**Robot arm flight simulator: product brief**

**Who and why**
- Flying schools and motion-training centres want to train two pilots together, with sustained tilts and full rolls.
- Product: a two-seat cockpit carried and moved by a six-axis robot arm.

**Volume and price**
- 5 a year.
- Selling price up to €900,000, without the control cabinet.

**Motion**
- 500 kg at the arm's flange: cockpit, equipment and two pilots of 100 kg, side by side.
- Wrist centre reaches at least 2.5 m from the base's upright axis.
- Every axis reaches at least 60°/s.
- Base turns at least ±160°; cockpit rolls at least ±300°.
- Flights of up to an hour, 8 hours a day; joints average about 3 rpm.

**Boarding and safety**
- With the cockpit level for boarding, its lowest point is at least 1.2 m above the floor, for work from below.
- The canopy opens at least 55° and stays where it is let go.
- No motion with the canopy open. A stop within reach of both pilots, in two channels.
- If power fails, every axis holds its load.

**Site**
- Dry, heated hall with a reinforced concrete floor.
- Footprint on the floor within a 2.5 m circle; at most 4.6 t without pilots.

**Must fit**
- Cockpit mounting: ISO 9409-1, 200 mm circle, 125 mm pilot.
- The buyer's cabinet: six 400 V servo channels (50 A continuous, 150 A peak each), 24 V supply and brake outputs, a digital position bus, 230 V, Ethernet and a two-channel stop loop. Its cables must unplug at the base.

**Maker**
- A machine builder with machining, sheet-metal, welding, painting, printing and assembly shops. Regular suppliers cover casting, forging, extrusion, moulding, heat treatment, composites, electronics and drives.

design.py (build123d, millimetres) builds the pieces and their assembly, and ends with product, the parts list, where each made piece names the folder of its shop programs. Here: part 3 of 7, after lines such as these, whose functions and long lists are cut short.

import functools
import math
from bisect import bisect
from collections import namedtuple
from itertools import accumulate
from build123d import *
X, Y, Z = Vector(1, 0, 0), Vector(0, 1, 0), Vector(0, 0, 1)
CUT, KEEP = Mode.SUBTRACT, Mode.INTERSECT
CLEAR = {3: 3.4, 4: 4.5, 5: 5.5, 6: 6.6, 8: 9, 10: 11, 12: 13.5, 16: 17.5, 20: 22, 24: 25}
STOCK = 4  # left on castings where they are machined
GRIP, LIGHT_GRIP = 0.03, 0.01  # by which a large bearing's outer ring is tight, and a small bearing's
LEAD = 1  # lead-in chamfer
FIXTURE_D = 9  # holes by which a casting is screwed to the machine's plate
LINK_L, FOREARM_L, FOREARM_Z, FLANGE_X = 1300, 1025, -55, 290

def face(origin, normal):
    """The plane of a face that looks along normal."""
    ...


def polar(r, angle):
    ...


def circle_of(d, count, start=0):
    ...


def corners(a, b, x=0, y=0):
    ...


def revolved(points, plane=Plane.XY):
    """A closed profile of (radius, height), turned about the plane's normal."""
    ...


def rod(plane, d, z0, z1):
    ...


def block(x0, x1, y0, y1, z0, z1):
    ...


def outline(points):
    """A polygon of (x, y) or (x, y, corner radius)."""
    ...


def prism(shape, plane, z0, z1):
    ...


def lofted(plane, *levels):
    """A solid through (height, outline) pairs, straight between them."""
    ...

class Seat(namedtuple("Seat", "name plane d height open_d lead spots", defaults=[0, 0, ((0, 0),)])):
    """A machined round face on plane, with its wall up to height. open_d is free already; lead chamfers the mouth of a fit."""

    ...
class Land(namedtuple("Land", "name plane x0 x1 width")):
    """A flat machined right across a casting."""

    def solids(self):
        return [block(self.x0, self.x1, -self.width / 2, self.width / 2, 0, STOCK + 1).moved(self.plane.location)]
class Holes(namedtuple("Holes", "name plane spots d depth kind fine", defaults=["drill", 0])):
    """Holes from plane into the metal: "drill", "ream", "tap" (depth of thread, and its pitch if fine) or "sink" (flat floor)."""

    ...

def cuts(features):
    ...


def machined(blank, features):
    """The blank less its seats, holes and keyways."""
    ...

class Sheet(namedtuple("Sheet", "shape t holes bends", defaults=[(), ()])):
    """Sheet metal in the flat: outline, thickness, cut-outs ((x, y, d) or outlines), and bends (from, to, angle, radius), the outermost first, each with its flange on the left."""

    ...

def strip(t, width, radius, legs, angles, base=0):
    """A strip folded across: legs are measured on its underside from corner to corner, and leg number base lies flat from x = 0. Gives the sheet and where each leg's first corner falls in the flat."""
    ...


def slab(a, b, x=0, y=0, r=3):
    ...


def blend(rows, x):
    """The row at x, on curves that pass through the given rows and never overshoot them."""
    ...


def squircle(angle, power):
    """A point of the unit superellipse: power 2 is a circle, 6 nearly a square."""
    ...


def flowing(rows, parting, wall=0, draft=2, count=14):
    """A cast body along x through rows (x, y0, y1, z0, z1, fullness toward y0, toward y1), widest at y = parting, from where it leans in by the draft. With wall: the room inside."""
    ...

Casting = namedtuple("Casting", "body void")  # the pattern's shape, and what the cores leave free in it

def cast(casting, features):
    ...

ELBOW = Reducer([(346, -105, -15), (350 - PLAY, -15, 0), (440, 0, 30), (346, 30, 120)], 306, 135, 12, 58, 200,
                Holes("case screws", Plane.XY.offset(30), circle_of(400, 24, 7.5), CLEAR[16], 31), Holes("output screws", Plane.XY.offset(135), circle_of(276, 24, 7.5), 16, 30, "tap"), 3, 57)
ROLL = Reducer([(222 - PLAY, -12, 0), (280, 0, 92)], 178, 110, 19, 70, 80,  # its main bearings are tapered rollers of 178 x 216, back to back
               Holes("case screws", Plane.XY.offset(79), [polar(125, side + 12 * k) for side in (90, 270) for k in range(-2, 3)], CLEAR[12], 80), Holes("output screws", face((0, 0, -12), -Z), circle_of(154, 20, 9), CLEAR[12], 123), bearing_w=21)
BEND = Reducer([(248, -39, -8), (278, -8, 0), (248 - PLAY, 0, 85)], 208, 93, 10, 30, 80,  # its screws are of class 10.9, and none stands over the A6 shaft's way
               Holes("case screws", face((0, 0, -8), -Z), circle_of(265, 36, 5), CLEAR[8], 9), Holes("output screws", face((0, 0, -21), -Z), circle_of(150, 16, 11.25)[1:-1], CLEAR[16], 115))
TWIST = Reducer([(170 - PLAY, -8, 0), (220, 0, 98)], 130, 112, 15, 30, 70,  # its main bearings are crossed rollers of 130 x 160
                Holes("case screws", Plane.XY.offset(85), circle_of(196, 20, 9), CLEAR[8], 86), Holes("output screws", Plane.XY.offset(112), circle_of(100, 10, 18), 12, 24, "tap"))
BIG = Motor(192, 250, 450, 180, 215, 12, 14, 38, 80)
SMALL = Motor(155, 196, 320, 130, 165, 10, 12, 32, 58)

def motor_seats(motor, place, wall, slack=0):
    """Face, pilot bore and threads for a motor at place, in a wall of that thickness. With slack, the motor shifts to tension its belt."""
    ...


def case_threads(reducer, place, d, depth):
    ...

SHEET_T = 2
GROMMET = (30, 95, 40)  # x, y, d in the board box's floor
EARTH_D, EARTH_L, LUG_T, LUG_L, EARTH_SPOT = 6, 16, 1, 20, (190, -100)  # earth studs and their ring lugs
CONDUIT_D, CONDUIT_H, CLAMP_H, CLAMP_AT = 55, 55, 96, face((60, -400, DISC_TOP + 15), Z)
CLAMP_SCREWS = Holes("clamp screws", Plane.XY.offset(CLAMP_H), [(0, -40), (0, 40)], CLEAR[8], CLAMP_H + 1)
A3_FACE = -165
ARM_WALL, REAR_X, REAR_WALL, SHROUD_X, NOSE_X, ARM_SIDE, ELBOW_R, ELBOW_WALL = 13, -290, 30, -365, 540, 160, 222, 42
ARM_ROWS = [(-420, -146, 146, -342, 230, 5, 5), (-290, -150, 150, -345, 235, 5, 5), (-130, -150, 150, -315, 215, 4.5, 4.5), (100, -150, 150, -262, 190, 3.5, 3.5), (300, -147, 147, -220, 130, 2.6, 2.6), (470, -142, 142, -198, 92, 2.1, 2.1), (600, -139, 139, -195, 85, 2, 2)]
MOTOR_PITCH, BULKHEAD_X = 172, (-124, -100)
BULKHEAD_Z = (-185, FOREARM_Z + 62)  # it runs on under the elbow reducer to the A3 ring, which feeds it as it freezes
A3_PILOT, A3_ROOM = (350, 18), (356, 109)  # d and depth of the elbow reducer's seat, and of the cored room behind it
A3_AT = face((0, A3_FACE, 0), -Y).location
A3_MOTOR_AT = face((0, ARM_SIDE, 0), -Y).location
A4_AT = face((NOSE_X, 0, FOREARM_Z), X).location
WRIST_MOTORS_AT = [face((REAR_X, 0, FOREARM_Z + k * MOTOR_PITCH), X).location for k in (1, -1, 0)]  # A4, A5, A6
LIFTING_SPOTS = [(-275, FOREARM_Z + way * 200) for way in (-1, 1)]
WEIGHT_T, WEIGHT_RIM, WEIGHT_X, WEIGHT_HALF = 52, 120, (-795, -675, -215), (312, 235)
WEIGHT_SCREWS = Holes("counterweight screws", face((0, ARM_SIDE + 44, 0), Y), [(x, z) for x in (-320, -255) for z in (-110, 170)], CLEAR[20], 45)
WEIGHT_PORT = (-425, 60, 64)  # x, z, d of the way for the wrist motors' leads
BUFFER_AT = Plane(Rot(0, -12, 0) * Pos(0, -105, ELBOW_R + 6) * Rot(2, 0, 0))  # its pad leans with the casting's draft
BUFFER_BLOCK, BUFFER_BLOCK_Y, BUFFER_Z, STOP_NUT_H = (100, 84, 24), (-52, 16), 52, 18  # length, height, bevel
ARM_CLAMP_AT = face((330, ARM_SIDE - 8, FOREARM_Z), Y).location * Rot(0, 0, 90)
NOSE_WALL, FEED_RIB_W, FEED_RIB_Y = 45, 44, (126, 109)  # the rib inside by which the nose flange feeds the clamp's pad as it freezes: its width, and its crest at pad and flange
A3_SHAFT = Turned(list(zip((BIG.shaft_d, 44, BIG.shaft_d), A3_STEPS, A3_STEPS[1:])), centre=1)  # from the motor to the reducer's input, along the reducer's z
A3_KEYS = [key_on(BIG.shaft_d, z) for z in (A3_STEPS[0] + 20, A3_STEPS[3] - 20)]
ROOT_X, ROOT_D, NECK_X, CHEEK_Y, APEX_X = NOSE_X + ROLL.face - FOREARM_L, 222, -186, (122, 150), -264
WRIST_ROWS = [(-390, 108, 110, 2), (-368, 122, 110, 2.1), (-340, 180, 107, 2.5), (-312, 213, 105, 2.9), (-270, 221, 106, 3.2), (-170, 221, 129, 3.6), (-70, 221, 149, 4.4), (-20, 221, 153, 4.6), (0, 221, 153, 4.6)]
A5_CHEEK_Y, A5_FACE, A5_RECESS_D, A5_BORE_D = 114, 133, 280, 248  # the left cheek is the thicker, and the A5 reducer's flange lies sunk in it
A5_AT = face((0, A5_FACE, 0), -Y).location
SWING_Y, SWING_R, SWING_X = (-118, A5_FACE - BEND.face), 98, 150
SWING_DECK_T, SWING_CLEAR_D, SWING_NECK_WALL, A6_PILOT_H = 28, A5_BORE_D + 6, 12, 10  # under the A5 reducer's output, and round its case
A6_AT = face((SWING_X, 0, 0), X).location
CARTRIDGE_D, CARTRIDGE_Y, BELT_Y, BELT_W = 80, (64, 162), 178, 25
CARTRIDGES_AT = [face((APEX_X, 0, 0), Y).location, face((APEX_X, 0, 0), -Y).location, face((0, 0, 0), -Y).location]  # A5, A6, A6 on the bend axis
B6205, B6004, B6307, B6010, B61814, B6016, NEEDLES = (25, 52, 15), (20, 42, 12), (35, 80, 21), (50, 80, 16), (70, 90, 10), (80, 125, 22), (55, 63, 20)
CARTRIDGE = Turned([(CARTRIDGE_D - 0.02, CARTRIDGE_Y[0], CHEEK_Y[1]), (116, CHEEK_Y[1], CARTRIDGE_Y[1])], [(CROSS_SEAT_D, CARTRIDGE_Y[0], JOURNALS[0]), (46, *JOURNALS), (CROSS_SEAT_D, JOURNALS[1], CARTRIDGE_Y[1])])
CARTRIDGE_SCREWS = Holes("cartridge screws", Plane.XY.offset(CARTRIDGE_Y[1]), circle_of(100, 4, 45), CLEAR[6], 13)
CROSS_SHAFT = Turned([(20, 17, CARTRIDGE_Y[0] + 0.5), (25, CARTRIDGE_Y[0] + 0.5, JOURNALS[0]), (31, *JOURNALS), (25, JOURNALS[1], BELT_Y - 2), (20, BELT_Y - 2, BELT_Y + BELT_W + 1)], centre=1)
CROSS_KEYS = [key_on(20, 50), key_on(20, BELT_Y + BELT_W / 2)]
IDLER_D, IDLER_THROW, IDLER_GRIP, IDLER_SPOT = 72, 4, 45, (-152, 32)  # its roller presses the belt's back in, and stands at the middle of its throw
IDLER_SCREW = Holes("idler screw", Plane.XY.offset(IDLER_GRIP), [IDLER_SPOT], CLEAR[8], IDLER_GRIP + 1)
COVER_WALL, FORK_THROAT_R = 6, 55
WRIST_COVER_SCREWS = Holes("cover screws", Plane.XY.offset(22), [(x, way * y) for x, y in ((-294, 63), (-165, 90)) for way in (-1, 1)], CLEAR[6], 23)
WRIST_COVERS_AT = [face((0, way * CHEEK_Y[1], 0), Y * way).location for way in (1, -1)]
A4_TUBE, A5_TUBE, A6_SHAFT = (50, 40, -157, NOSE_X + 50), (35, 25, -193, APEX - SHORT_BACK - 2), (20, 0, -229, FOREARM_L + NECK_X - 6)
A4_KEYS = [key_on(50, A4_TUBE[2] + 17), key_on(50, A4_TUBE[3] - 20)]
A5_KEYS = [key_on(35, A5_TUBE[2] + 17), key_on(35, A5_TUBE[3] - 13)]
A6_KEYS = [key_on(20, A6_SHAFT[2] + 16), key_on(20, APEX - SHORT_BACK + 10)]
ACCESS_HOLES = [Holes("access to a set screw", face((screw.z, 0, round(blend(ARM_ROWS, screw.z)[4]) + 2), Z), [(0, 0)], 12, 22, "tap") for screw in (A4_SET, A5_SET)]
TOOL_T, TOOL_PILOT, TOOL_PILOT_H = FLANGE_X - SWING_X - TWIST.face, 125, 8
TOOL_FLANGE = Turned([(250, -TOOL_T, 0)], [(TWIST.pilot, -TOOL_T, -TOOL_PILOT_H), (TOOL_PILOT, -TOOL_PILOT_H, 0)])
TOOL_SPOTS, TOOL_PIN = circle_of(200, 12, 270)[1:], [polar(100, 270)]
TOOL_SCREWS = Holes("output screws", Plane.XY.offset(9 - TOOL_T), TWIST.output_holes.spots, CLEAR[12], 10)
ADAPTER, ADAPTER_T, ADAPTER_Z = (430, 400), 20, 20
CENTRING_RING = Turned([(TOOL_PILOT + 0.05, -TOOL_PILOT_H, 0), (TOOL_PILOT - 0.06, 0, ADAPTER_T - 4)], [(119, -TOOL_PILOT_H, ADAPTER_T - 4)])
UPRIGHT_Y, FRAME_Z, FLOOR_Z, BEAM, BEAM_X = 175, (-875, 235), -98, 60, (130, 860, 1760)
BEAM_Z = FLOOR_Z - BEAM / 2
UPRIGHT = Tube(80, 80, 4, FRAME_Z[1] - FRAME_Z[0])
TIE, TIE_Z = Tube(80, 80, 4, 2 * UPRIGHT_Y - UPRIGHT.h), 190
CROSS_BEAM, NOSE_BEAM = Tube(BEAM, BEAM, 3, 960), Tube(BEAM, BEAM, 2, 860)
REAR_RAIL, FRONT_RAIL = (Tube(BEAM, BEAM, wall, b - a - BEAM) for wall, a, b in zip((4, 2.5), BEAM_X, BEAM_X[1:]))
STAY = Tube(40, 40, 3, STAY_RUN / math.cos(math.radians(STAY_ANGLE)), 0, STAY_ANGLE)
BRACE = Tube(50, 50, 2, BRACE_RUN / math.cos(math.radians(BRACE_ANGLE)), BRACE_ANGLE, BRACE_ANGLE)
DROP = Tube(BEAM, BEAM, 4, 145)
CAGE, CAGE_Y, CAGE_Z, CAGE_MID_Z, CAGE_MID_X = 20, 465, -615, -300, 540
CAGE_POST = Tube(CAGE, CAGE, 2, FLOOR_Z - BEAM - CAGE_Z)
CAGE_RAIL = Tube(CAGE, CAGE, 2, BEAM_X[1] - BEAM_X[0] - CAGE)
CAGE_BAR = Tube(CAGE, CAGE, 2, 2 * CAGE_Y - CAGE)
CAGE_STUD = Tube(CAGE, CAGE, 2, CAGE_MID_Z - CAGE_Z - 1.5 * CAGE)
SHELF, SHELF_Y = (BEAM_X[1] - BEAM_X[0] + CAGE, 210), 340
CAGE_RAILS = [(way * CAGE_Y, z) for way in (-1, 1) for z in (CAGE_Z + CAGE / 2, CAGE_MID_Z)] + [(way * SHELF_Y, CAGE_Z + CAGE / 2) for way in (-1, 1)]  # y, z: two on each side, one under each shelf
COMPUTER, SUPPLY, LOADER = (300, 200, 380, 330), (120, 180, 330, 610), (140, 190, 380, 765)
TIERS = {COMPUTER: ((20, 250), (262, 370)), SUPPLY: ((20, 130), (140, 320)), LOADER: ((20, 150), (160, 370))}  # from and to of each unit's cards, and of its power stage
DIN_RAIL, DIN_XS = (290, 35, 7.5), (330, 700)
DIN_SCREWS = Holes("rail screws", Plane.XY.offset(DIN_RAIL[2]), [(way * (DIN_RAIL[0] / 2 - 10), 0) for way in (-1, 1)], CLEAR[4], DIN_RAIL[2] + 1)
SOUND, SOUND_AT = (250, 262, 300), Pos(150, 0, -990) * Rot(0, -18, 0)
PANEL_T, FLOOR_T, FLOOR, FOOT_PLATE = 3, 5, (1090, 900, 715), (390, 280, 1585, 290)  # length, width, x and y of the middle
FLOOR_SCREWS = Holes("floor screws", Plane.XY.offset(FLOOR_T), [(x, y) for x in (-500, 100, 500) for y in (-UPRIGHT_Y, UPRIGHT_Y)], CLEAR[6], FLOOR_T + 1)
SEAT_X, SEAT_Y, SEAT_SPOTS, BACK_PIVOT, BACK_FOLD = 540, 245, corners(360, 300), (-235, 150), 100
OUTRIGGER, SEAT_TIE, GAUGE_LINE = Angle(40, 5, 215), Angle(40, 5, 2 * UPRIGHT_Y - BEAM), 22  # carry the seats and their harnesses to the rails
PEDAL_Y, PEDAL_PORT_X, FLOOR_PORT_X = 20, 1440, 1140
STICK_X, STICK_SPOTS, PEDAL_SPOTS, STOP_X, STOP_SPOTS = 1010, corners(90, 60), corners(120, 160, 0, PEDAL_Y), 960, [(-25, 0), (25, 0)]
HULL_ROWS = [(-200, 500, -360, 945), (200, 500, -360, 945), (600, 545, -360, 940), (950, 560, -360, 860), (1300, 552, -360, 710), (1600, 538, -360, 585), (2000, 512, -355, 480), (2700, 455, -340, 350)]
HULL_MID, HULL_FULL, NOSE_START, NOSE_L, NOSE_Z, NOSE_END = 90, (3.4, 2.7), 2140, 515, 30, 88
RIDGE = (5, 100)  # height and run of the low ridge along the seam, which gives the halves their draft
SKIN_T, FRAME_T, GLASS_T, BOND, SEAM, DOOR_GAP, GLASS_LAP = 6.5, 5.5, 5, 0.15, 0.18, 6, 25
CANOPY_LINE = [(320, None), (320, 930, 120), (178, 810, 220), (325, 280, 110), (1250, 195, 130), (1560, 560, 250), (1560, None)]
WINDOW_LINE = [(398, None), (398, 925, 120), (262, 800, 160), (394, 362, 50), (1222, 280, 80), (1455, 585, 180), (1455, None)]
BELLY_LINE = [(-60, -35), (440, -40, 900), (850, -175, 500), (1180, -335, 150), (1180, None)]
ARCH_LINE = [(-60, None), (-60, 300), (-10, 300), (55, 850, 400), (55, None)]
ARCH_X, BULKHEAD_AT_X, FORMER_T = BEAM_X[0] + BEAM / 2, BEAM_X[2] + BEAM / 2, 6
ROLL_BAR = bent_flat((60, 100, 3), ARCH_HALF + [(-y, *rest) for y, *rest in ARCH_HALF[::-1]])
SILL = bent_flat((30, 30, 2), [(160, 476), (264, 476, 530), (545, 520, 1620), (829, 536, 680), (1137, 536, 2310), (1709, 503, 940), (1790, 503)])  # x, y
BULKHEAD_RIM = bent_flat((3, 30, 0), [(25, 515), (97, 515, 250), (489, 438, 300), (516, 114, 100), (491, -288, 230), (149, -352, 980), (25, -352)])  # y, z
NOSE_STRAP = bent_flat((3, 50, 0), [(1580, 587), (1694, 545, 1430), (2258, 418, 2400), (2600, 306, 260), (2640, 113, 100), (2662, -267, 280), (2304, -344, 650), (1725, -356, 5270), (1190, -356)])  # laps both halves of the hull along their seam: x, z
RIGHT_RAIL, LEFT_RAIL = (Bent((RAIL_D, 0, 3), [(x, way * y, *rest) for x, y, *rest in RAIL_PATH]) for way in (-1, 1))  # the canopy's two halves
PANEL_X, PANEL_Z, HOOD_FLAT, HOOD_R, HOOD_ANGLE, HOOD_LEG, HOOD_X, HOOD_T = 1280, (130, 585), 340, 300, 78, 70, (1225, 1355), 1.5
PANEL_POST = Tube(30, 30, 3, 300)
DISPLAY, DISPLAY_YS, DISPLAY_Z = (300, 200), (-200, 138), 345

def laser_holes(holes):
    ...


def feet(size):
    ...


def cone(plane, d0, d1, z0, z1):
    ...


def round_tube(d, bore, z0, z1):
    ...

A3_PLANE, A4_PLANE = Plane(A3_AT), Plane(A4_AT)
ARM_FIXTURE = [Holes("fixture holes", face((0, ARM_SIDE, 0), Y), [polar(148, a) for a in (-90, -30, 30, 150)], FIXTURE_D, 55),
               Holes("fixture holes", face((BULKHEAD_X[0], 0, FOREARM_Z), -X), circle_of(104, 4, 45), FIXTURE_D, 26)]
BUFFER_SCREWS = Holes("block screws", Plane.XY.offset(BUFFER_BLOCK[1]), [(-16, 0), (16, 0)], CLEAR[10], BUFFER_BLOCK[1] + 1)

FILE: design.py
ARM_WORK = [*ARM_FIXTURE,
            Seat("A3 face", A3_PLANE, 2 * ELBOW_R + 6, STOCK + 1, A3_PILOT[0] - 10), Seat("A3 pilot", A3_PLANE.offset(-A3_PILOT[1]), *A3_PILOT, A3_PILOT[0] - 10, LEAD), case_threads(ELBOW, A3_AT, 16, 28),
            *motor_seats(BIG, A3_MOTOR_AT, 30), Seat("counterweight pads", WEIGHT_SCREWS.plane.offset(-44), 60, STOCK + 1, spots=WEIGHT_SCREWS.spots), WEIGHT_SCREWS.tapped(20, 44, 32),
            Seat("A4 face", A4_PLANE, 300, STOCK + 1, 212), Seat("A4 pilot", A4_PLANE.offset(-26), 222, 26, 212, LEAD), case_threads(ROLL, A4_AT, 12, 24),
            *(work for place, slack in zip(WRIST_MOTORS_AT, (1, 1, 0)) for work in motor_seats(SMALL, place, REAR_WALL, slack)), *ACCESS_HOLES,
            Seat("bearing seat", face((BULKHEAD_X[0] + B6010[2], 0, FOREARM_Z), -X), B6010[1] - GRIP, B6010[2], 72, LEAD),
            Holes("lifting threads", face((0, -ARM_SIDE, 0), -Y), LIFTING_SPOTS, 16, 24, "tap"), BUFFER_SCREWS.seen_from(BUFFER_AT.location).tapped(10, BUFFER_BLOCK[1], 20), CLAMP_SCREWS.seen_from(ARM_CLAMP_AT).tapped(8, CLAMP_H, 18)]


def drafted_ends(x0, x1, slope=0.0375):
    """Trims a body's two ends to roofs that lean away from the parting at y = 0."""
    lean = 400 * slope
    return prism(outline([(x0, 0), (x0 + lean, -400), (x1 - lean, -400), (x1, 0), (x1 - lean, 400), (x0 + lean, 400)]), Plane.XY, -600, 600)


@functools.cache
def arm_casting():
    side, axis = -A3_FACE, face((0, 0, FOREARM_Z), X)
    elbow = revolved([(0, STOCK), (ELBOW_R, STOCK), (ELBOW_R + 6, -side), (ELBOW_R - 10, -side - 90), (130, -side - ARM_SIDE + 6), (124, -side - ARM_SIDE - STOCK), (0, -side - ARM_SIDE - STOCK)], A3_PLANE)
    bosses = [cone(WEIGHT_SCREWS.plane.offset(-44).shift_origin(place.position - Y * 44), 64, 54, -50, STOCK) for place in WEIGHT_SCREWS.places()]
    bosses += [cone(face((x, -ARM_SIDE, z), -Y), 58, 48, -48, 0) for x, z in LIFTING_SPOTS] + [lofted(Plane(ARM_CLAMP_AT), (-28, slab(50, 116, r=12)), (0, slab(42, 108, r=8)))]
    crest = list(zip((ARM_CLAMP_AT.position.X, NOSE_X - NOSE_WALL), FEED_RIB_Y))
    feed_rib = prism(outline(crest + [(x, ARM_SIDE) for x, _ in crest[::-1]]), Plane.XY.offset(FOREARM_Z), -FEED_RIB_W / 2, FEED_RIB_W / 2)
    with BuildPart(mode=Mode.PRIVATE) as body:
        add(flowing(ARM_ROWS, 0) & drafted_ends(ARM_ROWS[0][0] + 5, ARM_ROWS[-1][0] - 5))
        add([elbow, *bosses, prism(outline([(-52, -54), (52, -54), (58, 120), (-58, 120)]), BUFFER_AT, -18, 0) & block(-200, 200, -200, 0, 0, 400)])
    with BuildPart(mode=Mode.PRIVATE) as room:
        add(flowing(ARM_ROWS, 0, ARM_WALL))
        add(revolved([(0, -ELBOW_WALL), (ELBOW_R - 30, -ELBOW_WALL), (ELBOW_R - 14, -56), (ELBOW_R - 10, -side), (ELBOW_R - 24, -side - 82), (130, -side - ARM_SIDE + 30), (0, -side - ARM_SIDE + 30)], A3_PLANE))
        add([block(REAR_X - STOCK, REAR_X + REAR_WALL - 6, -200, 200, -400, 300), block(*BULKHEAD_X, -200, 200, *BULKHEAD_Z), block(NOSE_X - NOSE_WALL, 700, -200, 200, -300, 200), *bosses, feed_rib], mode=CUT)
        add([rod(A3_PLANE, 2 * ELBOW_R + 40, -ELBOW_WALL, 10), rod(Plane(A3_MOTOR_AT), 258, -10, 30), prism(slab(64, 44, 0, -6, 12), BUFFER_AT, -32, 0)], mode=CUT)
        add([rod(A3_PLANE, A3_PILOT[0] - 2 * STOCK, -A3_PILOT[1], 20), rod(A3_PLANE, A3_ROOM[0], -A3_ROOM[1], 2 - A3_PILOT[1]), rod(Plane(A3_MOTOR_AT), BIG.pilot - 2 * STOCK, -20, 50), rod(axis, 222 - 2 * STOCK, NOSE_X - 60, 700), rod(axis, 72, BULKHEAD_X[0] - 5, BULKHEAD_X[1] + 5)])
        add([rod(Plane(place), SMALL.pilot - 2 * STOCK, -20, 40) for place in WRIST_MOTORS_AT])
        add([block(-500, SHROUD_X, -200, 200, -400, 300), block(NOSE_X + STOCK, 700, -200, 200, -300, 200)])
    return Casting(body.part, [room.part])


def make_forearm():
    return cast(arm_casting(), ARM_WORK)


WEIGHT_PLANE = face((0, ARM_SIDE, 0), Y)
WEIGHT_FIXTURE = Holes("fixture holes", WEIGHT_PLANE.offset(WEIGHT_T), [(-620, -200), (-620, 200), (-250, -190), (-250, 30)], FIXTURE_D, WEIGHT_T)
WEIGHT_WORK = [WEIGHT_FIXTURE, Holes("pads", face((0, ARM_SIDE - STOCK - 1, 0), -Y), [(x, -y) for x, y in WEIGHT_SCREWS.spots], 50, STOCK + 1, "sink"),
               Holes("screw seats", WEIGHT_PLANE.offset(WEIGHT_T + 1), WEIGHT_SCREWS.spots, 36, WEIGHT_T + 1 - 44, "sink"), WEIGHT_SCREWS]


def shield(inset, front=WEIGHT_X[2]):
    """The counterweight's outline, with its rounded rear."""
    (tip, corner, _), (wide, narrow) = WEIGHT_X, WEIGHT_HALF
    half = wide + (narrow - wide) * (front - corner) / (WEIGHT_X[2] - corner)
    with BuildSketch(mode=Mode.PRIVATE) as sketch:
        with BuildLine():
            ThreePointArc((corner + inset / 2, wide - inset), (tip + inset, 0), (corner + inset / 2, inset - wide))
            Polyline((corner + inset / 2, inset - wide), (front - inset, inset - half), (front - inset, half - inset), (corner + inset / 2, wide - inset))
        make_face()
        fillet(sketch.vertices(), 30)
    return sketch.sketch.face()


@functools.cache
def weight_casting():
    with BuildPart(mode=Mode.PRIVATE) as body:
        add(lofted(WEIGHT_PLANE, (4, shield(8)), (16, shield(0)), (WEIGHT_RIM - 25, shield(5)), (WEIGHT_RIM, shield(22))))
        add(cone(WEIGHT_PLANE.shift_origin((-250, ARM_SIDE, 0)), 960, 1010, WEIGHT_T, WEIGHT_RIM + 5), mode=CUT)
        x, z, d = WEIGHT_PORT
        add(revolved([(0, 0), (d / 2 + 4, 0), (d / 2, 16), (d / 2 + 8, WEIGHT_T + 1), (0, WEIGHT_T + 1)], WEIGHT_PLANE.shift_origin((x, ARM_SIDE, z))), mode=CUT)
        with Locations(*WEIGHT_SCREWS.places(-44)):
            add(cone(Plane.XY, 45, 48, -STOCK, 6))
    return Casting(body.part, [])


def make_counterweight():
    return cast(weight_casting(), WEIGHT_WORK)


def make_a3_shaft():
    return machined(A3_SHAFT.solid(), A3_KEYS)


BUFFER_SIDE = outline([(-BUFFER_BLOCK[0] / 2, 0), (BUFFER_BLOCK[0] / 2, 0), (BUFFER_BLOCK[0] / 2, BUFFER_BLOCK[1] - BUFFER_BLOCK[2]), (BUFFER_BLOCK[0] / 2 - BUFFER_BLOCK[2], BUFFER_BLOCK[1]), (-BUFFER_BLOCK[0] / 2, BUFFER_BLOCK[1], 4)])
BUFFER_THREADS = [Holes(name, face((way * BUFFER_BLOCK[0] / 2, BUFFER_BLOCK_Y[0] + 28, z), X * way), [(0, 0)], d, 26, "tap") for name, way, z, d in (("stop bolt", -1, BUFFER_Z, 20), ("buffer", 1, 32, 10))]


def make_buffer_block():
    return machined(prism(BUFFER_SIDE, Plane.XZ, -BUFFER_BLOCK_Y[1], -BUFFER_BLOCK_Y[0]), [BUFFER_SCREWS, *BUFFER_THREADS])


def make_buffer():
    return revolved([(0, -18), (5, -18), (5, 0), (25, 0), (25, 20), (19, 30), (0, 30)])


def make_a4_tube():
    return machined(round_tube(*A4_TUBE), A4_KEYS)


def make_a5_tube():
    return machined(round_tube(*A5_TUBE), A5_KEYS)


def make_a6_shaft():
    return machined(round_tube(*A6_SHAFT), A6_KEYS)


# ================================================================ wrist
ROOT_PLANE, CHEEK_LAND = face((ROOT_X, 0, 0), -X), (ROOT_X + 8, WRIST_ROWS[-1][2], 2 * WRIST_ROWS[-1][2])
FORK_WORK = [Seat("root face", ROOT_PLANE, ROOT_D + 20, STOCK + 1, 72), Seat("bearing bore", ROOT_PLANE.offset(-54), B6307[1] - GRIP, 54, 72, LEAD), ROLL.output_holes._replace(plane=ROOT_PLANE).tapped(12, 0, 22),
             Seat("pilot bearing seat", face((A6_SHAFT[3] - FOREARM_L, 0, 0), -X), B6004[1] - LIGHT_GRIP, B6004[2] + 1, 34),
             *(Land("cheek face", Plane(place), *CHEEK_LAND) for place in WRIST_COVERS_AT),
             Seat("A5 recess", face((0, A5_FACE, 0), Y), A5_RECESS_D, CHEEK_Y[1] - A5_FACE, A5_BORE_D - 2 * STOCK),
             Seat("A5 bore", face((0, A5_CHEEK_Y - 1, 0), Y), A5_BORE_D, A5_FACE - A5_CHEEK_Y + 1, A5_BORE_D - 2 * STOCK, LEAD), case_threads(BEND, A5_AT, 8, A5_FACE - A5_CHEEK_Y + 3),
             *(Seat("cartridge bore", Plane(place).offset(CHEEK_Y[0] - 1), CARTRIDGE_D, CHEEK_Y[1] - CHEEK_Y[0] + 1, 72, LEAD) for place in CARTRIDGES_AT),
             *(CARTRIDGE_SCREWS.seen_from(place).tapped(6, 12, 15) for place in CARTRIDGES_AT), *(WRIST_COVER_SCREWS.seen_from(place).tapped(6, 22, 15) for place in WRIST_COVERS_AT),
             *(IDLER_SCREW.seen_from(place).tapped(8, IDLER_GRIP, 18) for place in WRIST_COVERS_AT)]


@functools.cache
def wrist_half(wall=0):
    """The wrist's skin on the left of the parting, or with wall the room inside it."""
    def arch(x):
        _, wide, high, power = blend(WRIST_ROWS, x)
        lean = wide * math.tan(math.radians(1.5))
        points = [Vector(x + wall * min(x / APEX_X, 1), (wide - wall) * s, (high - wall - lean * s) * c) for c, s in (squircle(math.pi * j / 16, power) for j in range(17))]
        ways = [Vector(0, way * wide, -lean).normalized() * (points[1] - points[0]).length for way in (1, -1)]
        return Edge.make_spline(points, ways, parameters=list(range(17)), scale=False)

    arches = [arch(WRIST_ROWS[0][0] * (1 - k / 26)) for k in range(27)]
    quarter = arches[-1].trim(0, 0.5)
    with BuildPart(mode=Mode.PRIVATE) as half:
        add(Solid.make_loft([Wire([edge, Edge.make_line(edge @ 1, edge @ 0)]) for edge in arches]))
        revolve(Face(Wire([quarter, Edge.make_line(quarter @ 1, (0, 0, 0)), Edge.make_line((0, 0, 0), quarter @ 0)])), Axis.Y, 180)
    return half.part


@functools.cache
def fork_casting():
    wide, axis = CHEEK_Y[1] + STOCK, face((0, 0, 0), X)
    with BuildPart(mode=Mode.PRIVATE) as body:
        add([wrist_half(), wrist_half().mirror(Plane.XZ)])
        add(drafted_ends(ROOT_X - STOCK, 200, 0.02) & block(-500, 200, -wide, wide, -200, 200), mode=KEEP)
    gap = prism(outline([(NECK_X, -75, 30), (NECK_X - 40, -160), (200, -160), (200, 160), (NECK_X - 40, 160), (NECK_X, 75, 30)]), Plane.XZ, -A5_CHEEK_Y, CHEEK_Y[0])
    gap &= prism(slab(600, CHEEK_Y[0] + A5_CHEEK_Y, NECK_X + 298, (A5_CHEEK_Y - CHEEK_Y[0]) / 2, FORK_THROAT_R), Plane.XY, -200, 200) + block(NECK_X - 50, 0, -CHEEK_Y[0] + FORK_THROAT_R - 20, A5_CHEEK_Y - FORK_THROAT_R + 20, -200, 200)
    with BuildPart(mode=Mode.PRIVATE) as room:
        add(prism(slab(126, 150, APEX_X - 3, 0, 45), Plane.XZ, -CHEEK_Y[0], CHEEK_Y[0]))
        add([rod(axis, 72, ROOT_X - 20, APEX_X), rod(axis, 34, APEX_X, NECK_X + 10), rod(face((0, 0, 0), Y), A5_BORE_D - 2 * STOCK, 100, 170), *(rod(Plane(place), 72, 100, 170) for place in CARTRIDGES_AT)])
    return Casting(body.part, [gap, room.part])


def make_wrist_fork():
    return cast(fork_casting(), FORK_WORK)


SWING_SIDE, SWING_BACK = face((0, SWING_Y[1], 0), Y), face((0, SWING_Y[0], 0), -Y)
SWING_WORK = [Seat("A6 face", Plane(A6_AT), 230, STOCK + 1, 160), Seat("A6 pilot", Plane(A6_AT).offset(-A6_PILOT_H), 170, A6_PILOT_H, 160, LEAD), case_threads(TWIST, A6_AT, 8, 21),
              Seat("A5 face", SWING_SIDE, BEND.output_d + 6, STOCK + 1, 72), Seat("A5 pilot", SWING_SIDE.offset(-SWING_DECK_T - 1), BEND.pilot, SWING_DECK_T + 1, 72, LEAD), BEND.output_holes._replace(plane=SWING_SIDE).tapped(16, 0, SWING_DECK_T + 5),
              Seat("bearing seat", SWING_BACK.offset(-B6016[2]), B6016[1] - GRIP, B6016[2], 116, LEAD)]


@functools.cache
def swing_casting():
    across, along, deck = face((0, 0, 0), Y), face((0, 0, 0), X), SWING_Y[1] - SWING_DECK_T
    with BuildPart(mode=Mode.PRIVATE) as body:
        add(revolved([(0, 0), (88, 0), (96, 95), (110, 120), (110, SWING_X + 2 * STOCK), (0, SWING_X + 2 * STOCK)], along) & drafted_ends(-50, SWING_X + STOCK, 0.02))
        add(cone(across, SWING_CLEAR_D, SWING_CLEAR_D + 6, SWING_Y[1] + STOCK, 130), mode=CUT)
        add(revolved([(0, SWING_Y[0]), (SWING_R - 12, SWING_Y[0]), (SWING_R - 2, SWING_Y[0] + 12), (SWING_R + 2, 0), (SWING_R, SWING_Y[1] + STOCK), (0, SWING_Y[1] + STOCK)], across))
    with BuildPart(mode=Mode.PRIVATE) as room:
        add(revolved([(0, -130), (58, -130), (58, -90), (76, -90), (82, -84), (87, deck - 3), (84, deck), (36, deck), (36, 60), (0, 60)], across))
        add(revolved([(0, 0), (70, 0), (81, 110), (81, 170), (0, 170)], along) - rod(across, SWING_CLEAR_D + 2 * SWING_NECK_WALL, deck, 130))
        add(rod(along, 58, 0, 170))
    return Casting(body.part, [room.part])


def make_swing_housing():
    return cast(swing_casting(), SWING_WORK)

WRIST_COVER_WORK = [Land("joint face", face((0, 0, 0), -Z), *CHEEK_LAND),
                    Holes("counterbores", Plane.XY.offset(66), WRIST_COVER_SCREWS.spots, 12, 44, "sink"), WRIST_COVER_SCREWS]


@functools.cache
def wrist_cover_casting():
    crown = lambda wall, low: wrist_half(wall).moved(WRIST_COVERS_AT[0].inverse()) & block(-500, 200, -200, 200, low, 100)
    with BuildPart(mode=Mode.PRIVATE) as room:
        add(crown(COVER_WALL, -40))
        with Locations(*WRIST_COVER_SCREWS.spots):
            add(cone(Plane.XY, 19, 22, -STOCK - 1, 70), mode=CUT)
    return Casting(crown(0, -STOCK), [room.part])


def make_wrist_cover():
    return cast(wrist_cover_casting(), WRIST_COVER_WORK)


def make_cartridge():
    return machined(CARTRIDGE.solid(), [CARTRIDGE_SCREWS])


def make_cross_shaft():
    return machined(CROSS_SHAFT.solid(), CROSS_KEYS)


TOOL_FLANGE_WORK = [Holes("counterbores", Plane.XY.offset(-TOOL_PILOT_H), TOOL_SCREWS.spots, 20, TOOL_T - TOOL_PILOT_H - 9, "sink"), TOOL_SCREWS,
                    Holes("tool screws", Plane.XY, TOOL_SPOTS, 16, TOOL_T + 5, "tap"), Holes("tool pin", Plane.XY, TOOL_PIN, 16, 18, "ream")]


def make_tool_flange():
    return machined(TOOL_FLANGE.solid(), TOOL_FLANGE_WORK)


def make_centring_ring():
    return CENTRING_RING.solid()


# ================================================================ cockpit frame
ADAPTER_SCREWS = Holes("flange screws", Plane.XY.offset(ADAPTER_T), TOOL_SPOTS, CLEAR[16], ADAPTER_T + 1)
ADAPTER_PLATE = Sheet(slab(*ADAPTER, 0, ADAPTER_Z, 10), ADAPTER_T, [(0, 0, TOOL_PILOT - 2 * STOCK)])
ADAPTER_FIXTURE = Holes("fixture holes", Plane.XY.offset(ADAPTER_T), corners(230, 300, 0, ADAPTER_Z), FIXTURE_D, ADAPTER_T + 1)
ADAPTER_WORK = [ADAPTER_FIXTURE, Seat("pilot bore", Plane.XY.offset(-0.5), TOOL_PILOT, ADAPTER_T + 0.5, TOOL_PILOT - 2 * STOCK, LEAD), ADAPTER_SCREWS, Holes("tool pin", Plane.XY.offset(ADAPTER_T), TOOL_PIN, 16, ADAPTER_T + 1, "ream")]
FRAME_X = ADAPTER_T + UPRIGHT.w / 2


def along(start, way, side=X):
    """A tube's place: from start along way, its own x toward side."""
    return Plane(start, x_dir=side, z_dir=way).location


BEAMS_AT = [along((x, -tube.length / 2, BEAM_Z), Y) for x, tube in zip(BEAM_X, (CROSS_BEAM, CROSS_BEAM, NOSE_BEAM))]
RAILS_AT = [[along((x + BEAM / 2, way * UPRIGHT_Y, BEAM_Z), X, Z) for way in (-1, 1)] for x in BEAM_X[:2]]
FLOOR_AT = Pos(FLOOR[2], 0, FLOOR_Z)
FOOT_PLATES_AT = [Pos(FOOT_PLATE[2], FOOT_PLATE[3], FLOOR_Z), Pos(FOOT_PLATE[2], -FOOT_PLATE[3], FLOOR_Z + FLOOR_T) * Rot(180, 0, 0)]
FOOT_PLATE_SPOTS = [(x - FOOT_PLATE[2], y - FOOT_PLATE[3]) for x, y in ((1420, UPRIGHT_Y), (1700, UPRIGHT_Y), (BEAM_X[2], 400))]
FOOT_PLATE_SCREWS = Holes("foot plate screws", Plane.XY.offset(FLOOR_Z + FLOOR_T), [(x + FOOT_PLATE[2], way * (y + FOOT_PLATE[3])) for way in (-1, 1) for x, y in FOOT_PLATE_SPOTS], CLEAR[6], FLOOR_T + 1)
ARCH_SCREWS = Holes("arch screws", face((ARCH_X + FORMER_T, 0, BEAM_Z), X), [(way * 455, z) for way in (-1, 1) for z in (-12, 12)], CLEAR[6], FORMER_T + 1)
BULKHEAD_SCREWS = Holes("bulkhead screws", face((BULKHEAD_AT_X + FORMER_T, 0, BEAM_Z), X), [(y, 0) for y in (-360, -120, 120, 360)], CLEAR[6], FORMER_T + 1)
PANEL_PLANE = Plane((PANEL_X + PANEL_T, 0, 0), x_dir=-Y, z_dir=-X)
PANEL_SCREWS = Holes("panel screws", PANEL_PLANE.offset(PANEL_T), [(y, z) for y in (-UPRIGHT_Y, UPRIGHT_Y) for z in (150, 185)], CLEAR[6], PANEL_T + 1)
PANEL_POSTS_AT = [along((PANEL_X + PANEL_T + PANEL_POST.w / 2, way * UPRIGHT_Y, FLOOR_Z), Z) for way in (-1, 1)]
CAGE_RAILS_AT = [along((BEAM_X[0] + CAGE / 2, y, z), X, Z) for y, z in CAGE_RAILS]
CAGE_RAIL_WORK = [DIN_SCREWS.seen_from(CAGE_RAILS_AT[0].inverse() * Pos(x, -CAGE_Y, CAGE_Z + CAGE)).for_nuts(4, DIN_RAIL[2], CAGE_RAIL.wall) for x in DIN_XS]


def nuts_of(tube, place, *screws):
    """The holes for those of the screws' rivet nuts that fall on a tube at place, in the tube's coordinates."""
    work = []
    for holes in screws:
        holes = holes.seen_from(place.inverse()).for_nuts(6, holes.depth - 1, tube.wall)
        spots = [spot for spot, at in zip(holes.spots, holes.places()) if max(abs(at.position.X), abs(at.position.Y)) < tube.w / 2 + 1 and 0 < at.position.Z < tube.length]
        work += [holes._replace(spots=spots)] if spots else []
    return work


DECK_SCREWS_IN_CABIN = (FLOOR_SCREWS.seen_from(FLOOR_AT), FOOT_PLATE_SCREWS)
REAR_BEAM_WORK = nuts_of(CROSS_BEAM, BEAMS_AT[0], ARCH_SCREWS)
NOSE_BEAM_WORK = nuts_of(NOSE_BEAM, BEAMS_AT[2], BULKHEAD_SCREWS, FOOT_PLATE_SCREWS)
REAR_RAIL_WORK = nuts_of(REAR_RAIL, RAILS_AT[0][0], *DECK_SCREWS_IN_CABIN)
FRONT_RAIL_WORK = nuts_of(FRONT_RAIL, RAILS_AT[1][0], *DECK_SCREWS_IN_CABIN)
PANEL_POST_WORK = nuts_of(PANEL_POST, PANEL_POSTS_AT[0], PANEL_SCREWS)
SEAT_ROWS, SEAT_LINES = (sorted({middle + spot[k] for spot in SEAT_SPOTS}) for k, middle in enumerate((SEAT_X, SEAT_Y)))
OUTRIGGERS_AT = [along((x - way * GAUGE_LINE, way * (UPRIGHT_Y + BEAM / 2), FLOOR_Z), Y * way, X * way) for way in (-1, 1) for x in SEAT_ROWS]
SEAT_TIES_AT = [along((x - GAUGE_LINE, -SEAT_TIE.length / 2, FLOOR_Z), Y) for x in SEAT_ROWS]
OUTRIGGER_HOLES = Holes("seat screw", face((GAUGE_LINE, 0, 0), -Y), [(0, SEAT_LINES[1] - UPRIGHT_Y - BEAM / 2)], CLEAR[8], OUTRIGGER.wall + 1)
SEAT_TIE_HOLES = OUTRIGGER_HOLES._replace(spots=[(0, SEAT_TIE.length / 2 + way * SEAT_LINES[0]) for way in (-1, 1)])
LEAD_D, LEAD_Y = 14, 17  # the cockpit lead, and how far it stands off the upright


def make_adapter_plate():
    return machined(ADAPTER_PLATE.solid(), ADAPTER_WORK)


def make_upright():
    return UPRIGHT.solid()


def make_tie():
    return TIE.solid()


def make_rear_beam():
    return machined(CROSS_BEAM.solid(), REAR_BEAM_WORK)


def make_middle_beam():
    return CROSS_BEAM.solid()


def make_nose_beam():
    return machined(NOSE_BEAM.solid(), NOSE_BEAM_WORK)


def make_rear_rail():
    return machined(REAR_RAIL.solid(), REAR_RAIL_WORK)


def make_front_rail():
    return machined(FRONT_RAIL.solid(), FRONT_RAIL_WORK)


def make_seat_outrigger():
    return machined(OUTRIGGER.solid(), [OUTRIGGER_HOLES])


def make_seat_tie():
    return machined(SEAT_TIE.solid(), [SEAT_TIE_HOLES])


def make_lead_clamp():
    with BuildPart() as piece:
        extrude(slab(40, 2 * LEAD_Y, 0, LEAD_Y, 2), 15, both=True)
        with Locations((0, LEAD_Y)):
            Cylinder(LEAD_D / 2, 30, mode=CUT)
    return piece.part


def make_stay():
    return STAY.solid()


def make_brace():
    return BRACE.solid()


def make_drop_post():
    return DROP.solid()


def make_panel_post():
    return machined(PANEL_POST.solid(), PANEL_POST_WORK)


def make_cage_post():
    return CAGE_POST.solid()


def make_cage_rail():
    return machined(CAGE_RAIL.solid(), CAGE_RAIL_WORK)


def make_shelf_rail():
    return CAGE_RAIL.solid()


def make_cage_bar():
    return CAGE_BAR.solid()


def make_cage_stud():
    return CAGE_STUD.solid()


# ================================================================ equipment
def threads_under(spots, d):
    """The threads in the underside of a bought unit."""
    return Holes("feet", face((0, 0, 0), -Z), [(x, -y) for x, y in spots], d, 2 * d, "tap")


SHELF_X, SHELF_Z = (BEAM_X[0] + BEAM_X[1]) / 2, CAGE_Z + CAGE
UNIT_SPOTS = [(x + size[3] - SHELF_X, y) for size in (COMPUTER, SUPPLY, LOADER) for x, y in feet(size)]
SHELF_EARTH = (20, 70)
SHELF_SHEET = Sheet(slab(*SHELF), SHEET_T, [(*SHELF_EARTH, EARTH_D), *((*spot, CLEAR[5]) for spot in UNIT_SPOTS)])
SOUND_THREADS = [Holes("side screws", face((0, way * SOUND[1] / 2, 0), Y * way), [(-60, -way * z) for z in (10, 70)], 8, 16, "tap") for way in (-1, 1)]
SOUND_SPOTS = [(at.position.X, at.position.Z) for at in SOUND_THREADS[0].seen_from(SOUND_AT).places()]
SOUND_LUG = Sheet(outline([(30, -800, 5), (90, -800, 5), (125, -1030, 10), (55, -1030, 10)]), 4, [(*spot, CLEAR[8]) for spot in SOUND_SPOTS])
SEAT_BOLTS = [(x + SEAT_X - FLOOR[2], y + way * SEAT_Y) for way in (-1, 1) for x, y in SEAT_SPOTS]
CONTROL_BOLTS = [(x + STICK_X - FLOOR[2], y + way * SEAT_Y) for way in (-1, 1) for x, y in STICK_SPOTS] + [(x + STOP_X - FLOOR[2], y) for x, y in STOP_SPOTS]
FLOOR_OPENINGS = [(FLOOR_PORT_X - FLOOR[2], 0, GROMMET[2]), *(slab(280, 240, SEAT_X - FLOOR[2], way * SEAT_Y, 30) for way in (-1, 1))]
FLOOR_SHEET = Sheet(slab(*FLOOR[:2], r=20), FLOOR_T, [*laser_holes(FLOOR_SCREWS), *((*spot, CLEAR[8]) for spot in SEAT_BOLTS), *((*spot, CLEAR[5]) for spot in CONTROL_BOLTS), *FLOOR_OPENINGS])
FOOT_PLATE_SHEET = Sheet(slab(*FOOT_PLATE[:2], r=10), FLOOR_T, [*((*spot, CLEAR[6]) for spot in FOOT_PLATE_SPOTS), *((*spot, CLEAR[5]) for spot in PEDAL_SPOTS), (PEDAL_PORT_X - FOOT_PLATE[2], PEDAL_Y, GROMMET[2])])


def make_shelf():
    return SHELF_SHEET.solid()


def make_sound_lug():
    return SOUND_LUG.solid()


def make_floor():
    return FLOOR_SHEET.solid()


def make_foot_plate():
    return FOOT_PLATE_SHEET.solid()


def chassis(size):
    """The open frame of an electronic unit: floor, back, top, half ends and two posts."""
    a, b, height = size[0] / 2, size[1] / 2, size[2]
    with BuildPart(mode=Mode.PRIVATE) as piece:
        add(block(-a, a, -b, b, 0, height))
        add([block(2 - a, a - 2, 8 - b, b - 2, 16, height - 2), block(8 - a, a - 8, -b, 0, 16, height - 2), block(-a, a, 8 - b, 10, 16, height - 2)], mode=CUT)
        add(threads_under(feet(size), 5).solids(), mode=CUT)
    return piece.part


def unit_cards(size):
    """Plug-in cards on their backplane, with plugs along their front edges."""
    a, b, (z0, z1) = size[0] / 2 - 6, size[1] / 2 - 2, TIERS[size][0]
    with BuildPart(mode=Mode.PRIVATE) as piece:
        add(block(-a, a, b - 3, b, z0, z1))
        with GridLocations(32, 0, int(a // 16), 1):
            add(block(-1, 1, 20 - b, b, z0, z1))
        with Locations((0, 22 - b, (z0 + z1) / 2)), Locations(Plane.XZ), GridLocations(32, 54, int(a // 16), (z1 - z0) // 54):
            Box(15, 38, 28)
    return piece.part


def power_stage(size):
    """A board on a finned heat sink, with rows of capacitors under a row of chokes."""
    a, b, (z0, z1) = size[0] / 2 - 6, size[1] / 2 - 2, TIERS[size][1]
    with BuildPart(mode=Mode.PRIVATE) as piece:
        add(block(-a, a, -40, -34, z0, z1))
        with GridLocations(20, 0, int(a // 10), 1):
            add(block(-1.5, 1.5, -36, b, z0, z1))
        with BuildSketch(Plane.XZ.offset(40)):
            with Locations((0, (z0 + z1 - 50) / 2)), GridLocations(34, 38, int(a // 17), (z1 - z0 - 50) // 38):
                Circle(13)
        extrude(amount=42)
        with BuildSketch(Plane.XZ.offset(40)):
            with Locations((0, z1 - 26)), GridLocations(52, 0, int(a // 26), 1):
                Circle(22)
                Circle(10, mode=CUT)
        extrude(amount=24)
    return piece.part


def din_rail(count, pitch, height):
    """A rail TS 35 after EN 60715, with its row of blocks."""
    with BuildPart(mode=Mode.PRIVATE) as piece:
        Box(*DIN_RAIL, align=(Align.CENTER, Align.CENTER, Align.MIN))
        add(DIN_SCREWS.solids(), mode=CUT)
        with GridLocations(pitch, 0, count, 1):
            add([block(1.5 - pitch / 2, pitch / 2 - 1.5, -half, half, 7, top) for half, top in ((20, 0.7 * height), (11, height))])
    return piece.part


def make_sound_unit():
    with BuildPart() as piece:
        Box(*SOUND)
        fillet(piece.edges(), 6)
        add(cone(face((SOUND[0] / 2, 0, 0), X), 80, 200, -30, 0), mode=CUT)
        add(cuts(SOUND_THREADS), mode=CUT)
    return piece.part


BACK_PLANE = face((BACK_PIVOT[0], 0, BACK_PIVOT[1]), Y)


def make_seat_pan():
    with BuildPart() as piece:
        add(prism(outline([(-260, 0), (240, 0), (245, 105, 30), (-120, 70, 200), (-260, 95, 20)]), Plane.XZ, -215, 215))
        for way in (-1, 1):
            add(prism(outline([(-258, 20), (-170, 20), (-205, 178, 20), (-258, 178, 20)]), Plane.XZ, way * 203 - 10, way * 203 + 10))
        add(rod(BACK_PLANE, 20, -200, 200))
        add(threads_under(SEAT_SPOTS, 8).solids(), mode=CUT)
    return piece.part


def make_backrest():
    x, z = BACK_PIVOT
    with BuildPart() as piece:
        add(prism(outline([(x - 35, z - 35, 30), (x + 600, z - 25, 25), (x + 600, z + 30, 25), (x - 35, z + 35, 30)]), Plane.XZ, -192.5, 192.5))
        add(prism(outline([(x - 50, -200), (x + 380, -200), (x + 610, -110, 30), (x + 610, 110, 30), (x + 380, 200), (x - 50, 200)]), Plane.XY, 0, 300), mode=KEEP)
        add(rod(BACK_PLANE, 20.2, -200, 200), mode=CUT)
    return piece.part


def make_stick():
    with BuildPart() as piece:
        extrude(slab(120, 120, r=12), 90)
        add(revolved([(0, 90), (45, 90), (12, 150), (10, 290), (19, 300), (17, 370), (22, 400), (12, 415), (0, 415)]))
        add(threads_under(STICK_SPOTS, 5).solids(), mode=CUT)
    return piece.part


def make_pedals():
    with BuildPart() as piece:
        extrude(slab(170, 200, 0, PEDAL_Y, 8), 50)
        for y in (-40, 80):
            add(prism(outline([(-45, 40), (-25, 40), (60, 230), (45, 236)]), Plane.XZ, -y - 35, -y + 35))
        add(threads_under(PEDAL_SPOTS, 5).solids(), mode=CUT)
    return piece.part


def make_stop_button():
    with BuildPart() as piece:
        extrude(slab(80, 72, r=8), 150)
        add(revolved([(0, 150), (14, 150), (14, 168), (22, 168), (20, 180), (0, 184)]))
        add(threads_under(STOP_SPOTS, 5).solids(), mode=CUT)
    return piece.part


# ================================================================ instrument panel
BEZEL_T, DIAL_D, DIALS = 10, 80, [(y, 505) for y in (-150, -50, 50, 150)]
DISPLAYS = [(y, DISPLAY_Z) for y in DISPLAY_YS]
BREAKERS, BREAKER_HOLE, BREAKER_SPOTS, BREAKER_PITCH = (385, 264), (106, 128), corners(126, 144), (21, 28)
VENTS, VENT_D, VENT_SPOTS = [(way * 406, 388) for way in (-1, 1)], 42, circle_of(58, 2, 45)
DISPLAY_SPOTS, DIAL_SPOTS = corners(DISPLAY[0] + 14, DISPLAY[1] - 20), circle_of(96, 2, 45)
BEZEL_SCREWS = Holes("instrument screws", PANEL_PLANE.offset(PANEL_T + BEZEL_T), [(x + u, y + v) for places, spots in ((DISPLAYS, DISPLAY_SPOTS), (DIALS, DIAL_SPOTS), ([BREAKERS], BREAKER_SPOTS), (VENTS, VENT_SPOTS)) for x, y in places for u, v in spots], CLEAR[4], BEZEL_T + 1)
PANEL_WORK = [BEZEL_SCREWS.seen_from(PANEL_PLANE.location.inverse()).for_nuts(4, BEZEL_T, PANEL_T)]
HOOD_CORNER = HOOD_R * math.tan(math.radians(HOOD_ANGLE / 2))
HOOD_AT = Plane((sum(HOOD_X) / 2, -HOOD_FLAT / 2 - HOOD_CORNER, PANEL_Z[1]), x_dir=Y, z_dir=Z).location


def instrument_panel():
    corner = Vector(HOOD_FLAT / 2 + HOOD_CORNER, PANEL_Z[1])
    end = corner + Vector(polar(HOOD_CORNER + HOOD_LEG, -HOOD_ANGLE))
    half = [(end.X, PANEL_Z[0], 20), (end.X, end.Y), (corner.X, corner.Y, HOOD_R)]
    holes = [*(slab(*DISPLAY, x, y) for x, y in DISPLAYS), *((*spot, DIAL_D) for spot in DIALS), slab(*BREAKER_HOLE, *BREAKERS), *((*spot, VENT_D) for spot in VENTS), *laser_holes(PANEL_SCREWS)]
    return Sheet(outline(half + [(-x, *rest) for x, *rest in half[::-1]]), PANEL_T, holes)


def make_instrument_panel():
    return machined(instrument_panel().solid(), PANEL_WORK)


def glare_shield():
    leg = HOOD_CORNER + HOOD_LEG
    return strip(HOOD_T, HOOD_X[1] - HOOD_X[0], HOOD_R, [leg, HOOD_FLAT + 2 * HOOD_CORNER, leg], [-HOOD_ANGLE] * 2, base=1)[0]


def make_glare_shield():
    return glare_shield().solid()


def make_display():
    with BuildPart() as piece:
        extrude(slab(DISPLAY[0] + 30, DISPLAY[1] + 16, r=8), BEZEL_T)
        extrude(slab(DISPLAY[0] - 2, DISPLAY[1] - 2), -55)
        add(prism(slab(DISPLAY[0] - 60, DISPLAY[1] - 24), Plane.XY, BEZEL_T - 3, BEZEL_T), mode=CUT)
        with Locations(*corners(DISPLAY[0] - 28, 90)):
            add(rod(Plane.XY, 18, BEZEL_T, BEZEL_T + 14))
        with Locations(*DISPLAY_SPOTS):
            Cylinder(CLEAR[4] / 2, 3 * BEZEL_T, mode=CUT)
    return piece.part


def make_standby_dial():
    with BuildPart() as piece:
        extrude(slab(84, 84, r=8), BEZEL_T)
        add(rod(Plane.XY, DIAL_D - 1, -60, 0))
        add(rod(Plane.XY, DIAL_D - 8, BEZEL_T - 4, BEZEL_T), mode=CUT)
        with Locations(*DIAL_SPOTS):
            Cylinder(CLEAR[4] / 2, 3 * BEZEL_T, mode=CUT)
    return piece.part


def make_breaker_panel():
    """Five rows of circuit breakers, and three short ones beside the vent."""
    with BuildPart() as piece:
        extrude(outline([(-73, -82, 6), (73, -82, 6), (73, 82, 6), (-21, 82, 6), (-21, 180, 6), (-73, 180, 6)]), BEZEL_T, dir=Z)
        extrude(slab(BREAKER_HOLE[0] - 2, BREAKER_HOLE[1] - 2), -45)
        for middle, counts in (((0, 0), (5, 5)), ((-47, 130), (2, 3))):
            with Locations(middle), GridLocations(*BREAKER_PITCH, *counts):
                add(revolved([(0, BEZEL_T), (8, BEZEL_T), (8, BEZEL_T + 3), (5.5, BEZEL_T + 3), (5.5, BEZEL_T + 14), (0, BEZEL_T + 14)]))
        with Locations(*BREAKER_SPOTS):
            Cylinder(CLEAR[4] / 2, 3 * BEZEL_T, mode=CUT)
    return piece.part


def make_air_vent():
    """An eyeball nozzle, with its fan behind the panel."""
    r = VENT_D / 2 - 0.5
    with BuildPart() as piece:
        add([rod(Plane.XY, 72, 0, BEZEL_T), rod(Plane.XY, 2 * r, -40, 0), rod(Plane.XY, 28, 0, 30)])
        with Locations((0, 0, BEZEL_T - 2)):
            Sphere(r + 1)
        Cylinder(11, 100, mode=CUT)
        with Locations(*VENT_SPOTS):
            Cylinder(CLEAR[4] / 2, 3 * BEZEL_T, mode=CUT)
    return piece.part


# ================================================================ hull
HULL_STEPS, NOSE_STEPS, HULL_AROUND, HULL_START = 20, 10, 48, -140


def hull_point(step, angle, inset=0):
    """The hull's skin at a step along it and an angle round it from the left side, set in along its normal."""
    def skin(step, angle):
        shrink, ahead = squircle(max(step - HULL_STEPS, 0) * math.radians(NOSE_END) / NOSE_STEPS, 3)
        x = HULL_START + (NOSE_START - HULL_START) * min(step, HULL_STEPS) / HULL_STEPS + NOSE_L * ahead
        _, half, belly, roof = blend(HULL_ROWS, x)
        up = math.sin(angle) > 0
        c, s = squircle(angle, HULL_FULL[up])
        return Vector(x, half * c * shrink, NOSE_Z + shrink * (HULL_MID - NOSE_Z + s * (roof - HULL_MID if up else HULL_MID - belly)))

    normal = (skin(step, angle + 0.01) - skin(step, angle - 0.01)).cross(skin(step + 0.2, angle) - skin(step - 0.2, angle)).normalized()
    point = skin(step, angle)
    return point + normal * (RIDGE[0] * math.exp(-abs(point.Y) / RIDGE[1]) - inset)


@functools.cache
def hull(inset):
    wires, last = [], HULL_STEPS + NOSE_STEPS
    for step in range(last + 1):
        points = [hull_point(step, 2 * math.pi * k / HULL_AROUND, inset) for k in range(HULL_AROUND)]
        if step in (0, last):
            points = [Vector(hull_point(step, math.pi / 2).X - inset if step else HULL_START, p.Y, p.Z) for p in points]
        wires.append(Wire([Edge.make_spline(points, periodic=True, parameters=list(range(HULL_AROUND + 1)))]))
    return Solid.make_loft(wires)


def hull_skin(inset):
    return max(hull(inset).faces(), key=lambda f: f.area)


def trim_plane(up):
    """The plane on which the right side's trim lines are drawn: they are cut at 45 degrees from above (1) or below (-1)."""
    return Plane((0, 0, 0), x_dir=X, z_dir=(0, -1, up))


def trim_outline(line, up, grow=0):
    points = []
    for x, z, *radius in line:
        _, half, belly, roof = blend(HULL_ROWS, x)
        crown = roof if up > 0 else belly
        y = 130 if z is None else -half * (1 - min(abs((z - HULL_MID) / (crown - HULL_MID)), 1) ** HULL_FULL[up > 0]) ** (1 / HULL_FULL[up > 0])
        points.append((x, trim_plane(up).to_local_coords(Vector(x, y, crown if z is None else z)).Y, *radius))
    if up < 0:
        points += [(points[-1][0] - 10, -460), (line[0][0], -460)]
    shape = outline(points)
    return Face(shape.outer_wire().offset_2d(grow)) if grow else shape


def trim(line, up, grow=0):
    """What a trim line encloses on the right side."""
    return prism(trim_outline(line, up, grow), trim_plane(up), -200, 1200) & (block(-300, 2600, -700, 0, HULL_MID, 1100) if up > 0 else block(-300, 2600, -700, 0, -500, HULL_MID))


def both_sides(solid):
    return solid.fuse(solid.mirror(Plane.XZ)).clean()


@functools.cache
def make_right_shell():
    with BuildPart() as piece:
        add(hull(0) & block(0, NOSE_START + NOSE_L + 10, -700, -SEAM / 2, -500, 1100).cut(trim(CANOPY_LINE, 1, DOOR_GAP), trim(ARCH_LINE, 1), trim(BELLY_LINE, -1)))
        add(hull(SKIN_T), mode=CUT)
    return piece.part


def make_left_shell():
    with BuildPart() as piece:
        add(make_right_shell().mirror(Plane.XZ))
    return piece.part


def make_canopy_frame():
    with BuildPart() as piece:
        add(hull(0) & both_sides(trim(CANOPY_LINE, 1) - trim(WINDOW_LINE, 1)))
        add(hull(FRAME_T), mode=CUT)
        add(LATCH_PORT.solids(), mode=CUT)
    return piece.part


def make_canopy_glass():
    with BuildPart() as piece:
        add(hull(FRAME_T + BOND) & both_sides(trim(WINDOW_LINE, 1, GLASS_LAP)))
        add(hull(FRAME_T + BOND + GLASS_T), mode=CUT)
    return piece.part


ARCH_FOOT = Sheet(slab(46, 190, 0, 70, 5), FORMER_T, [(0, z, CLEAR[6]) for _, z in ARCH_SCREWS.spots[:2]])


def make_roll_bar():
    return ROLL_BAR.solid()


def make_arch_foot():
    return ARCH_FOOT.solid()


def make_sill():
    return machined(SILL.solid(), SILL_WORK)


def make_bulkhead_rim():
    return BULKHEAD_RIM.solid()

def make_nose_strap():
    return NOSE_STRAP.solid()


def make_right_rail():
    return RIGHT_RAIL.solid()


def make_left_rail():
    return machined(LEFT_RAIL.solid(), [BOSS_HOLE])
